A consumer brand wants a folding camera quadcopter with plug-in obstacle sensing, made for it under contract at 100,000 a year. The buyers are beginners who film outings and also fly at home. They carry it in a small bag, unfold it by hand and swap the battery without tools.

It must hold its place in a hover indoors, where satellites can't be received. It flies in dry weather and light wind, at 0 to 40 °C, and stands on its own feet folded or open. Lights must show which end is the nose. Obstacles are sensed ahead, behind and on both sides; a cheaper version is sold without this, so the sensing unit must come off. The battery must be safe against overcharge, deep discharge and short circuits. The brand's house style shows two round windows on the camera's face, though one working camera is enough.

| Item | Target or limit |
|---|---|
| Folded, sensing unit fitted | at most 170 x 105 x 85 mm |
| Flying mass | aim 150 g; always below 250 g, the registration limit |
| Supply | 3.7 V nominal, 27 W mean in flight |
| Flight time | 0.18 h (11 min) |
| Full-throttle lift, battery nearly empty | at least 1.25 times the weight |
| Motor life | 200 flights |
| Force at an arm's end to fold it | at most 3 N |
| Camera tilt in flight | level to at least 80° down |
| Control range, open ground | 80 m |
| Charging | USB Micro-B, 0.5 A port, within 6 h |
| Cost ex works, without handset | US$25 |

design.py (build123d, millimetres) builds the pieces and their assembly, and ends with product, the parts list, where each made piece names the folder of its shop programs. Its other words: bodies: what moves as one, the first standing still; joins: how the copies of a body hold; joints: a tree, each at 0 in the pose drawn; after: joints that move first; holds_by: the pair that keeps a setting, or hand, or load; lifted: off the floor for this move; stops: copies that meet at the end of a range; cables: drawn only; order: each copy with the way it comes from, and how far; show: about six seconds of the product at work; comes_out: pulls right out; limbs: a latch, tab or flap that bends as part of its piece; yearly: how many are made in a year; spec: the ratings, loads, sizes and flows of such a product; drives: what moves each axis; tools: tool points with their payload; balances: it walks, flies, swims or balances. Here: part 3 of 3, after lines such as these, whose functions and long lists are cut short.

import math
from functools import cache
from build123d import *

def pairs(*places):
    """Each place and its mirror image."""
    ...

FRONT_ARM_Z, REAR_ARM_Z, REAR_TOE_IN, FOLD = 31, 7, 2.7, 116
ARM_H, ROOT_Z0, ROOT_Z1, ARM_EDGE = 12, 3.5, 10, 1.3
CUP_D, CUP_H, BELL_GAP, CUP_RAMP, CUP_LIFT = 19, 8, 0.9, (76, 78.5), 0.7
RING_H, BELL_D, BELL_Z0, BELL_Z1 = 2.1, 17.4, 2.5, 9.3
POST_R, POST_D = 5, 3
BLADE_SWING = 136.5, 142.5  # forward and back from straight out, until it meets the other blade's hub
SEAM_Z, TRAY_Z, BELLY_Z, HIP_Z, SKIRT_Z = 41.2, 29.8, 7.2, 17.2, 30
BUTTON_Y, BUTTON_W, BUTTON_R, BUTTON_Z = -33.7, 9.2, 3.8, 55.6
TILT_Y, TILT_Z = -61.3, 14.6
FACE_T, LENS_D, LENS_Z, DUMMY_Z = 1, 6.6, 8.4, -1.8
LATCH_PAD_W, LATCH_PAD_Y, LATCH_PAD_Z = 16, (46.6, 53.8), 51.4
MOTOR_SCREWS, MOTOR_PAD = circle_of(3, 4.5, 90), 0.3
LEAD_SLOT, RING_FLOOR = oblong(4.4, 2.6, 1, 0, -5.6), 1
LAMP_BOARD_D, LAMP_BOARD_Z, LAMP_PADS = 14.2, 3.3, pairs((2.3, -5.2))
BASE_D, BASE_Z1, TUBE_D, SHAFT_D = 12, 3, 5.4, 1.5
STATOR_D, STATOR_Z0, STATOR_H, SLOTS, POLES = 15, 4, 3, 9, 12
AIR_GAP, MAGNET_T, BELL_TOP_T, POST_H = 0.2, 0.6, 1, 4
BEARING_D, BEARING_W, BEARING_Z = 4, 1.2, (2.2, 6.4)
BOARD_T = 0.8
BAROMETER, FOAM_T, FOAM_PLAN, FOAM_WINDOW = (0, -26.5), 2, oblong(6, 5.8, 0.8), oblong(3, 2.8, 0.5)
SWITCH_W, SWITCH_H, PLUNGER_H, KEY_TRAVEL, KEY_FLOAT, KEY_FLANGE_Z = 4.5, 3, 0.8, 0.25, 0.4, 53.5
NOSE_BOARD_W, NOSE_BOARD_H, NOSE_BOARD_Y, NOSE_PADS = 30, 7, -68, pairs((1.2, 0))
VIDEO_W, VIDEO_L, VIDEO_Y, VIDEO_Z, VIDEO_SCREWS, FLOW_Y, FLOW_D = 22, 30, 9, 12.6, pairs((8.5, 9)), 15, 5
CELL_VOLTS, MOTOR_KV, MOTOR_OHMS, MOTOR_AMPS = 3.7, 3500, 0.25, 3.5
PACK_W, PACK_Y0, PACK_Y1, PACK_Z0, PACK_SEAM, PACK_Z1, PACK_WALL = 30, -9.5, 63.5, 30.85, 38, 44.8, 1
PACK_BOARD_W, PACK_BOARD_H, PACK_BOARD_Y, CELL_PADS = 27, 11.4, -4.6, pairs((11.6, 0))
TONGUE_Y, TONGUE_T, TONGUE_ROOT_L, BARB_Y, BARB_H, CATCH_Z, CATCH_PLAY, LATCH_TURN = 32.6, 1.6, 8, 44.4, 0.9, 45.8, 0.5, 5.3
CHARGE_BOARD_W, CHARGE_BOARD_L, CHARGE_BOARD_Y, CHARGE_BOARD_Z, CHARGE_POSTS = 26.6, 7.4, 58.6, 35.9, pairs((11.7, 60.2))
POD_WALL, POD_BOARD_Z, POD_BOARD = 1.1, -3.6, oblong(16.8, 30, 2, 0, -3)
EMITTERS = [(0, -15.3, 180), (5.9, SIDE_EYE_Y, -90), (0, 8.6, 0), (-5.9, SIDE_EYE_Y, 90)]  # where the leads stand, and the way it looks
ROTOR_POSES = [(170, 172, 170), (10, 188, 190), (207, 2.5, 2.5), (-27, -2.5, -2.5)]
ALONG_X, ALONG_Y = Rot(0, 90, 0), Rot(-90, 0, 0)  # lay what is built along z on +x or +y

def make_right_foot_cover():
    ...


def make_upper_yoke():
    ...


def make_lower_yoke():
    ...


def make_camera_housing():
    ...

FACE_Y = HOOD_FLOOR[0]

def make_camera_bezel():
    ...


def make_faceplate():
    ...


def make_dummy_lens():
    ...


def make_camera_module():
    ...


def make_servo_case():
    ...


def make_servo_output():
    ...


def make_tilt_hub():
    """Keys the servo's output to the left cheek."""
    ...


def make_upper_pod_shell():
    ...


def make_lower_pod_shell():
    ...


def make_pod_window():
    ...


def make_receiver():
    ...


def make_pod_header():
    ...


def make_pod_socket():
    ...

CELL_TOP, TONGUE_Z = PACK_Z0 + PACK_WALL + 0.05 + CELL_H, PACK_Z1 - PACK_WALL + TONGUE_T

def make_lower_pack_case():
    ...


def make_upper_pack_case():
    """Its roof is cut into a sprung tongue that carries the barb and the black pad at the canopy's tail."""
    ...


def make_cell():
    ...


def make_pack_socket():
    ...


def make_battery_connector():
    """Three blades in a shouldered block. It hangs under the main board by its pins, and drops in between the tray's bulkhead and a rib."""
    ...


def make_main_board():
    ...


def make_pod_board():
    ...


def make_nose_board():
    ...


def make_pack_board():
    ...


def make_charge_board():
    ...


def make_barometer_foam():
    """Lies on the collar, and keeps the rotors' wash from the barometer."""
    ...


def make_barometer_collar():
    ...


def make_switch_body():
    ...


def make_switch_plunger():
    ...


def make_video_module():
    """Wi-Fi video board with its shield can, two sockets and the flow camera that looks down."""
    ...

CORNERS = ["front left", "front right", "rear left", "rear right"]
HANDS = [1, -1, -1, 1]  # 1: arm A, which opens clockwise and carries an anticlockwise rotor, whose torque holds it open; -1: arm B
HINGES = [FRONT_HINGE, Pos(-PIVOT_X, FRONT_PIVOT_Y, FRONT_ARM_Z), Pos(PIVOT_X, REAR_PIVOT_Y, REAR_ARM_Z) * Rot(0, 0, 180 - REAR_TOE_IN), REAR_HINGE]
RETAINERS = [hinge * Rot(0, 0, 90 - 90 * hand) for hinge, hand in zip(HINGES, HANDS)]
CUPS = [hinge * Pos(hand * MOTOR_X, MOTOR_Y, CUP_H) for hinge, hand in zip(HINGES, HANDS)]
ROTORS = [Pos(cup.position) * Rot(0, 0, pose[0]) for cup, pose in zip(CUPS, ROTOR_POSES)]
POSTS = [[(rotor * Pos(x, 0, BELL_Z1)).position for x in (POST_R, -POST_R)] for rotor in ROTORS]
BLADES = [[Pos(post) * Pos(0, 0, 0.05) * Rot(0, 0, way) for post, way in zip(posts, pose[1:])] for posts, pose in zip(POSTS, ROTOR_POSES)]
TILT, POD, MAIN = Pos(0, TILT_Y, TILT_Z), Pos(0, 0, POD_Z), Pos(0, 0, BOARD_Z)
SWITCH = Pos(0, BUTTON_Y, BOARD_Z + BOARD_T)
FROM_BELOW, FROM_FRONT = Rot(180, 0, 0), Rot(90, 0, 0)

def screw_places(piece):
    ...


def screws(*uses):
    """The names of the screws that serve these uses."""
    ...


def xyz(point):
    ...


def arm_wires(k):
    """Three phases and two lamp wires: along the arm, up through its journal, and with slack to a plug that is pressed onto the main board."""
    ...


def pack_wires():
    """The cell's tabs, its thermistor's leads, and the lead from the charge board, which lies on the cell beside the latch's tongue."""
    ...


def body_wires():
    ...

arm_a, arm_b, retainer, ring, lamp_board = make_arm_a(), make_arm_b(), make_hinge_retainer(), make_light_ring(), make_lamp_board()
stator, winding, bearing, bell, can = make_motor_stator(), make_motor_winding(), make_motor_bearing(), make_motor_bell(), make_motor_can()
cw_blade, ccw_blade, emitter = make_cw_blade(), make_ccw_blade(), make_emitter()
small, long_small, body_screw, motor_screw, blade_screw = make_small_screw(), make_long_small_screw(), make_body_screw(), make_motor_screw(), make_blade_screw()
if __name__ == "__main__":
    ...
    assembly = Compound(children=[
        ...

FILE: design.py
        HINGES[3] * make_right_foot_cover(),  # Right foot cover-1
        *[place * retainer for place in RETAINERS],  # Hinge retainer
        *[cup * ring for cup in CUPS],  # Light ring
        *[cup * Pos(0, 0, LAMP_BOARD_Z - CUP_H) * lamp_board for cup in CUPS],  # Lamp board
        *[cup * stator for cup in CUPS],  # Motor stator
        *[cup * winding for cup in CUPS],  # Motor winding
        *[cup * Pos(0, 0, z) * bearing for cup in CUPS for z in BEARING_Z],  # Motor bearing
        *[rotor * bell for rotor in ROTORS],  # Motor bell
        *[rotor * can for rotor in ROTORS],  # Motor can
        *[place * cw_blade for place in BLADES[1] + BLADES[2]],  # CW blade
        *[place * ccw_blade for place in BLADES[0] + BLADES[3]],  # CCW blade

        TILT * make_upper_yoke(),  # Upper yoke-1
        TILT * make_lower_yoke(),  # Lower yoke-1
        TILT * make_camera_housing(),  # Camera housing-1
        TILT * make_camera_bezel(),  # Camera bezel-1
        TILT * make_faceplate(),  # Faceplate-1
        TILT * Pos(0, FACE_Y, DUMMY_Z) * make_dummy_lens(),  # Dummy lens-1
        TILT * Pos(0, FACE_Y, LENS_Z) * make_camera_module(),  # Camera module-1
        TILT * make_servo_case(),  # Servo case-1
        TILT * make_servo_output(),  # Servo output-1
        TILT * make_tilt_hub(),  # Tilt hub-1
        POD * make_upper_pod_shell(),  # Upper pod shell-1
        POD * make_lower_pod_shell(),  # Lower pod shell-1
        POD * make_pod_window(),  # Pod window-1
        POD * Pos(0, 0, POD_BOARD_Z) * make_pod_board(),  # Pod board-1
        *[POD * Pos(x, y) * Rot(0, 0, angle) * emitter for x, y, angle in EMITTERS],  # Infrared emitter
        POD * make_receiver(),  # Infrared receiver-1
        POD * make_pod_header(),  # Pod header-1
        MAIN * make_main_board(),  # Main board-1
        MAIN * make_pod_socket(),  # Pod socket-1
        SWITCH * make_switch_body(),  # Power switch-1
        SWITCH * make_switch_plunger(),  # Switch plunger-1
        MAIN * Pos(*BAROMETER, BOARD_T) * make_barometer_collar(),  # Barometer collar-1
        MAIN * Pos(*BAROMETER, BOARD_T + FOAM_T) * make_barometer_foam(),  # Barometer foam-1
        Pos(0, NOSE_BOARD_Y, SEAM_Z) * FROM_FRONT * make_nose_board(),  # Nose board-1
        Pos(0, 0, VIDEO_Z) * make_video_module(),  # Video module-1
        Location() * make_battery_connector(),  # Battery connector-1
        Location() * make_lower_pack_case(),  # Lower pack case-1
        Location() * make_upper_pack_case(),  # Upper pack case-1
        Location() * make_cell(),  # Cell-1
        Location() * make_pack_socket(),  # Pack socket-1
        Pos(0, PACK_BOARD_Y, PACK_SEAM) * ALONG_Y * make_pack_board(),  # Pack board-1
        Pos(0, 0, CHARGE_BOARD_Z) * make_charge_board(),  # Charge board-1
        *[place * small for place in screw_places("Small screw")],  # Small screw
        *[place * long_small for place in screw_places("Long small screw")],  # Long small screw
        *[place * body_screw for place in screw_places("Body screw")],  # Body screw
        *[place * motor_screw for place in screw_places("Motor screw")],  # Motor screw
        *[place * blade_screw for place in screw_places("Blade screw")],  # Blade screw
    ])


# ---------------------------------------------------------------- product

UP, DOWN, FORE, AFT, LEFT = [0, 0, 1], [0, 0, -1], [0, -1, 0], [0, 1, 0], [1, 0, 0]
BLACK, GLOSS, GREEN = "#2c2c2e plastic", "#141416 plastic", "green"
MOTOR = f"brushless outrunner motor 1503, {MOTOR_KV} rpm/V, {MOTOR_OHMS} ohm, {CELL_VOLTS} V {MOTOR_AMPS} A"
TORQUE_PER_AMP = 30 / (math.pi * MOTOR_KV)
SERVO = "micro servo 2 g without lugs, 3.7 V 0.2 A, spur gears 200:1 with a slip clutch of 25 mN m ahead of its potentiometer"
KEY = "tactile switch 4.5 x 4.5 x 3.8, 1.6 N, 12 V 50 mA"
ARM_NAMES = ["Arm A-1", "Arm B-1", "Arm B-2", "Arm A-2"]
COVER_NAMES = ["Left leg cover-1", "Right leg cover-1", "Left foot cover-1", "Right foot cover-1"]
BLADE_NAMES = [[f"{hand} blade-{n}", f"{hand} blade-{n + 1}"] for hand, n in (("CCW", 1), ("CW", 1), ("CW", 3), ("CCW", 3))]
EMITTER_NAMES = [f"Infrared emitter-{n}" for n in range(1, 5)]
PACK_NAMES = ["Lower pack case-1", "Upper pack case-1", "Cell-1", "Pack socket-1", "Pack board-1", "Charge board-1"]
FOUR = range(4)


def made(name, material, finish, **more):
    return {name: {"folder": name.lower().replace(" ", "_"), "material": material, "finish": finish, **more}}


def bought(name, sold_as, finish, material, grams, **more):
    return {name: {"bought": sold_as, "finish": finish, "material": material, "grams": grams, **more}}


def m16(places, z0, z1, male=False):
    return [{"male": male, "d": 1.6, "pitch": 0.35, "from": xyz((x, y, z0)), "to": xyz((x, y, z1))} for x, y in places]


def put(copies, way=None, travel=30):
    step = {"put": [copies] if isinstance(copies, str) else copies}
    return {**step, "from": way, "travel": travel} if way else step


def stator_parts(k):
    return [f"Motor stator-{k + 1}", f"Motor winding-{k + 1}", f"Motor bearing-{2 * k + 1}", f"Motor bearing-{2 * k + 2}"]


def rotor_parts(k):
    return [f"Motor bell-{k + 1}", f"Motor can-{k + 1}"]


def blade_steps(k):
    upper, lower = BLADE_NAMES[k]
    return [put(lower, UP, 12), put(upper, UP, 12), put(screws(f"blades {k}"), UP, 10)]


def arm_group(k):
    steps = [put(ARM_NAMES[k]), put(f"Light ring-{k + 1}", UP, 12), put(stator_parts(k) + rotor_parts(k), UP, 20), put(screws(f"motor {k}"), DOWN, 15),
             put(f"Lamp board-{k + 1}", DOWN, 10), put(screws(f"lamp {k}"), DOWN, 12), put(COVER_NAMES[k], DOWN, 12), put(screws(f"cover {k}"), DOWN, 12)]
    return {"group": f"{CORNERS[k]} arm", "steps": steps + (blade_steps(k) if k > 1 else [])}


def hinge_steps(*corners):
    return [*(put(f"@{CORNERS[k]} arm", UP, 60) for k in corners), put([f"Hinge retainer-{k + 1}" for k in corners], UP), put(screws(*(f"retainer {k}" for k in corners)), UP)]


def swing_out(k, n):
    """The turn that takes a blade from its stowed pose to straight out."""
    return (ROTOR_POSES[k][0] + 180 * n - ROTOR_POSES[k][1 + n] + 90) % 360 - 180


def blade_ends(k, n):
    forward, back = BLADE_SWING
    return sorted(swing_out(k, n) - HANDS[k] * angle for angle in (-forward, back))


def spin(degrees):
    return {f"{corner} rotor": hand * degrees for corner, hand in zip(CORNERS, HANDS)}


UNFOLDED = {f"{corner} fold": FOLD for corner in CORNERS}
BLADES_OUT = {f"{CORNERS[k]} blade {n + 1}": swing_out(k, n) for k in FOUR for n in (0, 1)}

product = {
    "name": "Folding brushless camera quadcopter with obstacle pod",
    "yearly": 100000,
    "balances": True,
    "pieces": {
        **made("Canopy", "ABS", "#92928e paint"), **made("Tray", "ABS", BLACK), **made("Belly cover", "ABS", BLACK),
        **made("Light bar", "PC", "#e2e4e8 plastic"), **made("Power button", "ABS", "#3c3c3e plastic"),
        **made("Arm A", "ABS", BLACK), **made("Arm B", "ABS", BLACK),
        **made("Left leg cover", "ABS", BLACK), **made("Right leg cover", "ABS", BLACK),
        **made("Left foot cover", "ABS", BLACK), **made("Right foot cover", "ABS", BLACK),
        **made("Hinge retainer", "acetal (POM)", "white plastic", flexible=True),  # only its finger is springy
        **made("Light ring", "PC", "#767a76 plastic"),
        **made("CW blade", "PA6", "#38383c plastic"), **made("CCW blade", "PA6", "#38383c plastic"),
        **made("Upper yoke", "ABS", BLACK), **made("Lower yoke", "ABS", BLACK), **made("Tilt hub", "acetal (POM)", "white plastic"),
        **made("Camera housing", "ABS", BLACK), **made("Camera bezel", "ABS", BLACK),
        **made("Faceplate", "PC", "#444446 plastic"), **made("Dummy lens", "PC", "#9a9aa2 plastic"),
        **made("Upper pod shell", "ABS", BLACK), **made("Lower pod shell", "ABS", BLACK), **made("Pod window", "PC", "#3a3a3e plastic"),
        **made("Lower pack case", "ABS", BLACK), **made("Upper pack case", "ABS", BLACK),
        **made("Barometer collar", "foam", "black foam"), **made("Barometer foam", "foam", "black foam"),
        **made("Main board", "FR4", GREEN), **made("Pod board", "FR4", GREEN), **made("Lamp board", "FR4", GREEN),
        **made("Nose board", "FR4", GREEN), **made("Pack board", "FR4", GREEN), **made("Charge board", "FR4", GREEN),
        **bought("Motor stator", MOTOR, "blackened steel", "steel", 2.2, threads=m16(MOTOR_SCREWS, RING_FLOOR, BASE_Z1)),
        **bought("Motor winding", MOTOR, "copper", "copper", 1.4), **bought("Motor bearing", MOTOR, "steel", "steel", 0.1),
        **bought("Motor bell", MOTOR, "blackened steel", "steel", 1.0, threads=m16(pairs((POST_R, 0)), BELL_Z1 + POST_H, BELL_Z1)),
        **bought("Motor can", MOTOR, "nickel", "steel", 1.9),
        **bought("Servo case", SERVO, "#24408c plastic", "ABS", 1.9), **bought("Servo output", SERVO, "white plastic", "acetal (POM)", 0.1),
        **bought("Camera module", "camera module 7 x 7 with lens, round 1 mm micro-coax lead and 4.6 x 1.4 plug, 3.3 V 0.3 W", "#9a9aa2 plastic", "PC", 0.5),
        **bought("Video module", "Wi-Fi video module with optical flow camera, for one cell, 3.0 to 4.2 V 1.2 W", "#1c4c94 plastic", "FR4", 3),
        **bought("Infrared emitter", "infrared diode 3 mm, 940 nm, 20 mA, formed leads", GLOSS, "epoxy", 0.1),
        **bought("Infrared receiver", "infrared dome receiver 38 kHz, 3.3 V 1 mA", GLOSS, "epoxy", 0.2),
        **bought("Pod header", "pin header 1 x 4, 2.0 mm pitch, long pins", "brass", "brass", 0.15),
        **bought("Pod socket", "socket strip 1 x 4, 2.0 mm pitch", GLOSS, "PA6", 0.15),
        **bought("Power switch", KEY, GLOSS, "PA6", 0.1), **bought("Switch plunger", KEY, GLOSS, "PA6", 0.02),
        **bought("Battery connector", "battery blade connector for board mounting, 3 poles, 3 mm pitch, 15 A", GLOSS, "PA6", 0.8),
        **bought("Pack socket", "battery blade socket, 3 poles, 3 mm pitch, 15 A", GLOSS, "PA6", 0.5),
        **bought("Cell", "lithium polymer pouch cell 952653, 3.7 V, labelled 1800 mAh, 15 C, with a 10k thermistor under its tape", "aluminium", "lithium polymer", 27),
        "Small screw": {"bought": "TAPPING 1.4x4"}, "Long small screw": {"bought": "TAPPING 1.4x5"},
        "Body screw": {"bought": "TAPPING 1.7x6"},
        "Motor screw": {"bought": "ISO7045 M1.6x4"},  # bought with a thread-locking patch
        **bought("Blade screw", "wafer head screw M1.6 x 3 with thread-locking patch", "nickel", "steel", 0.12, threads=m16([(0, 0)], 0, -3, True)),
    },
    "bodies": {
        "frame": ["Tray-1"],
        **{f"{CORNERS[k]} arm": [ARM_NAMES[k], COVER_NAMES[k], f"Light ring-{k + 1}", f"Lamp board-{k + 1}", *stator_parts(k), *screws(f"motor {k}", f"lamp {k}", f"cover {k}")] for k in FOUR},
        **{f"{CORNERS[k]} rotor": rotor_parts(k) + screws(f"blades {k}") for k in FOUR},
        **{f"{CORNERS[k]} blade {n + 1}": [BLADE_NAMES[k][n]] for k in FOUR for n in (0, 1)},
        "camera": ["Camera housing-1", "Camera bezel-1", "Faceplate-1", "Dummy lens-1", "Camera module-1", "Servo case-1", *screws("bezel")],
        "battery": PACK_NAMES,
        "key": ["Power button-1", "Switch plunger-1"],
    },
    "joins": [
        ["Faceplate-1", "Camera bezel-1", "glue"], ["Dummy lens-1", "Camera bezel-1", "glue"], ["Camera module-1", "Camera bezel-1", "glue"],
        ["Servo case-1", "Camera housing-1", "glue"],
        ["Tilt hub-1", "Servo output-1", "press"],  # only pushed on: its flats carry the torque, and the cheek keeps it there
        *([name, "Pod board-1", "solder"] for name in [*EMITTER_NAMES, "Infrared receiver-1", "Pod header-1"]),
        ["Pod header-1", "Pod socket-1", "press"],  # sprung contacts, which hold the 6 g pod in its seat with 2 N
        ["Pod socket-1", "Main board-1", "solder"], ["Power switch-1", "Main board-1", "solder"],
        ["Barometer collar-1", "Main board-1", "glue"], ["Barometer foam-1", "Barometer collar-1", "glue"],  # self-adhesive
        ["Cell-1", "Lower pack case-1", "glue"],  # double-sided tape
        ["Nose board-1", "Tray-1", "glue"], ["Battery connector-1", "Main board-1", "solder"], ["Pack socket-1", "Pack board-1", "solder"],
        ["Upper pack case-1", "Lower pack case-1", "weld"],  # ultrasonic; the bead that melts is not drawn
    ],
    "joints": [
        # The retainer's finger bends as its ridge climbs out of a groove: 40 mN m start it and 100 bring it over. In flight the motor's torque helps to hold the arm open. It is drawn unbent
        *({"name": f"{CORNERS[k]} fold", "type": "hinge", "on": "frame", "moves": f"{CORNERS[k]} arm", "at": xyz(HINGES[k].position + Vector(0, 0, ROOT_Z1)),
           "axis": [0, 0, -HANDS[k]], "range": [0, FOLD], "holds_by": [f"Hinge retainer-{k + 1}", ARM_NAMES[k]], "lifted": True} for k in FOUR),
        *({"name": f"{CORNERS[k]} rotor", "type": "hinge", "on": f"{CORNERS[k]} arm", "moves": f"{CORNERS[k]} rotor", "at": xyz(CUPS[k].position + Vector(0, 0, STATOR_Z0)),
           "axis": UP, "after": UNFOLDED} for k in FOUR),
        *({"name": f"{CORNERS[k]} blade {n + 1}", "type": "hinge", "on": f"{CORNERS[k]} rotor", "moves": f"{CORNERS[k]} blade {n + 1}",
           "at": xyz(POSTS[k][n] + Vector(0, 0, POST_H / 2)), "axis": UP, "range": blade_ends(k, n), "holds_by": "load",  # flung out as the rotor turns
           "after": {**UNFOLDED, f"{CORNERS[k]} blade {2 - n}": swing_out(k, 1 - n)}} for k in FOUR for n in (0, 1)),
        {"name": "camera tilt", "type": "hinge", "on": "frame", "moves": "camera", "at": xyz(TILT.position), "axis": LEFT, "range": [0, 90], "lifted": True},
        {"name": "battery slide", "type": "slide", "on": "frame", "moves": "battery", "at": [0, PACK_Y1, PACK_SEAM], "axis": AFT, "range": [0, 70],
         "comes_out": True, "after": {"battery latch": LATCH_TURN}},
        {"name": "power key", "type": "slide", "on": "frame", "moves": "key", "at": [0, BUTTON_Y, BUTTON_Z], "axis": DOWN, "range": [-KEY_FLOAT, KEY_TRAVEL],
         "holds_by": ["Power switch-1", "Switch plunger-1"]},  # above 0 the button floats alone, and the plunger stays in its switch
    ],
    "limbs": [{"name": "battery latch", "of": "Upper pack case-1", "at": [0, TONGUE_Y, TONGUE_Z - TONGUE_T / 2], "axis": [-1, 0, 0], "range": [0, LATCH_TURN],
               "box": [[-LATCH_PAD_W / 2 - 0.6, TONGUE_Y, PACK_Z1 - 2], [LATCH_PAD_W / 2 + 0.6, LATCH_PAD_Y[1] + 0.6, LATCH_PAD_Z + 1]]}],
    "stops": [
        *({"joint": f"{CORNERS[k]} fold", "at": end, "between": [ARM_NAMES[k], "Tray-1" if k < 2 else "Belly cover-1"]} for k in FOUR for end in (0, FOLD)),
        *({"joint": f"{CORNERS[k]} blade {n + 1}", "at": end, "between": BLADE_NAMES[k]} for k in FOUR for n in (0, 1) for end in blade_ends(k, n)),
        {"joint": "battery slide", "at": 0, "between": ["Lower pack case-1", "Tray-1"]},
        {"joint": "power key", "at": -KEY_FLOAT, "between": ["Power button-1", "Canopy-1"]},
        {"joint": "power key", "at": KEY_TRAVEL, "between": ["Switch plunger-1", "Power switch-1"]},
    ],
    "drives": [
        # 2.7 mN m an ampere. The peak is the driver's current limit, which 3.7 V keeps up to 6,200 rpm; the speed is that without blades.
        # With 0.39 ohm in each motor's loop and 0.04 in the pack, it hovers on 5 mN m (2 A) at 5,600 rpm and 68 % throttle.
        # Full throttle is 7,000 rpm and 3.1 A, and lifts 1.6 times its weight; 1.85 times on a fresh cell, 1.4 times at 3.4 V
        *({"joint": f"{CORNERS[k]} rotor", "by": [f"Motor stator-{k + 1}", f"Motor bell-{k + 1}"], "rated": 0.007,
           "peak": round(MOTOR_AMPS * TORQUE_PER_AMP, 4), "speed": round(6 * MOTOR_KV * CELL_VOLTS)} for k in FOUR),
        # On its unfolded arms the nose sits low, and the hood meets the floor at 10 degrees.
        # So the controller keeps to 5 on the ground and levels the camera to land; in a crash the servo's clutch slips
        {"joint": "camera tilt", "by": ["Servo case-1", "Servo output-1"], "rated": 0.015, "peak": 0.02, "speed": 60},
    ],
    "tools": [{"on": "Camera module-1", "at": [0, TILT_Y + FACE_Y, TILT_Z + LENS_Z], "payload_kg": 0}],
    # Rails. VBAT: 3.7 V from the cell through the pack's 15 A fuse, its guard and the blade connector; 6 A in hover, 13 A at full throttle.
    #   +3V3: 0.12 A from the main board's regulator, for controllers, sensors, radio and pod; it stays on while they sleep.
    #   VSW: VBAT behind the switch that the power key turns on. It feeds VAUX (lamps and servo, 0.35 A, 0.5 A polyfuse) and VIDEO (0.35 A, 1 A fuse).
    #   Charging: 5 V at the USB socket in the pack's tail; its charge board gives the cell 0.45 A, and lights a lamp meanwhile.
    # Motors: each on its own six-switch bridge on VBAT, whose shunt holds it to 3.5 A; back EMF stands in for an encoder, and there is no brake.
    #   Three phase wires and two lamp wires (VAUX and a switched return) run through arm and journal to one keyed five-pole plug.
    # Nose lamps: VAUX and the same return, on a two-pin socket. Tilt servo: pulse, VAUX and ground, three wires through the right trunnion.
    # Camera: a round micro-coax lead the same way, to the video module. Video and flow module: VIDEO, ground and serial line, four wires.
    # Pod: four pins in its stalk. Thermistor on the cell: the middle blade; the controller lands the craft when the cell reaches 55 C.
    # A bead of hot melt relieves each soldered wire; beads and plugs are not drawn
    # Stop: the handset's stop key, a lost link or the power key turns all bridges off; pulling the pack cuts everything.
    "cables": [*(cable for k in FOUR for cable in arm_wires(k)), *body_wires(), *pack_wires()],
    "order": [
        *(arm_group(k) for k in FOUR),
        {"group": "bezel", "steps": [put("Camera bezel-1"), put("Camera module-1", AFT, 12)]},
        {"group": "head", "steps": [put("Camera housing-1"), put(["Servo case-1", "Servo output-1"], FORE), put("@bezel", FORE, 15), put(screws("bezel"), FORE, 12),
                                    put("Faceplate-1", FORE, 10), put("Dummy lens-1", FORE, 10), put("Tilt hub-1", LEFT, 15)]},
        {"group": "camera", "steps": [put("Lower yoke-1"), put("@head", UP), put("Upper yoke-1", UP), put(screws("cheeks"), UP, 20), put(screws("yoke box"), DOWN, 15)]},
        {"group": "tray", "steps": [put("Tray-1"), put("@camera", DOWN), put(screws("yoke"), UP)]},
        {"group": "main board", "steps": [put("Main board-1"), put("Battery connector-1", DOWN, 10), put("Pod socket-1", UP, 10), put(["Power switch-1", "Switch plunger-1"], UP, 10),
                                          put("Barometer collar-1", UP, 10), put("Barometer foam-1", UP, 10)]},
        {"group": "pod board", "steps": [put("Pod board-1"), put("Pod header-1", DOWN, 10), put(EMITTER_NAMES, UP, 10), put("Infrared receiver-1", UP, 10)]},
        {"group": "pod", "steps": [put("Lower pod shell-1"), put("@pod board", UP), put("Pod window-1", UP, 15), put("Upper pod shell-1", UP, 20), put(screws("pod"), DOWN, 20)]},
        {"group": "pack board", "steps": [put("Pack board-1"), put("Pack socket-1", FORE, 10)]},
        {"group": "pack", "steps": [put("Lower pack case-1"), put("Cell-1", UP, 15), put("@pack board", UP, 15), put("Charge board-1", UP, 15), put("Upper pack case-1", UP, 15)]},
        put("Belly cover-1"), put("Video module-1", UP), put(screws("video"), UP), *hinge_steps(2, 3),
        put("@tray", UP, 40), put(screws("belly"), DOWN), *hinge_steps(0, 1),
        put("@main board", UP, 15), put(screws("board"), UP, 15),
        put("Nose board-1", UP, 15), put("Light bar-1", UP, 15), put("Power button-1", UP, 10),
        put("Canopy-1", UP, 45), put(screws("canopy"), DOWN, 45), *blade_steps(0), *blade_steps(1), put("@pod", UP, 15), put("@pack", AFT, 75),
    ],
    "show": [
        {"move": {f"{corner} fold": FOLD for corner in CORNERS[:2]}, "seconds": 1},
        {"move": {f"{corner} fold": FOLD for corner in CORNERS[2:]}, "seconds": 1},
        {"light": True, "move": BLADES_OUT, "seconds": 0.8},
        {"move": {**spin(1080), "camera tilt": 70}, "seconds": 1.6, "steady": True},
        {"move": {**spin(2160), "camera tilt": 0}, "seconds": 1.6, "steady": True},
    ],
    "spec": {"grams": 150, "volts": 3.7, "watts": 27, "run_hours": 0.18},
}
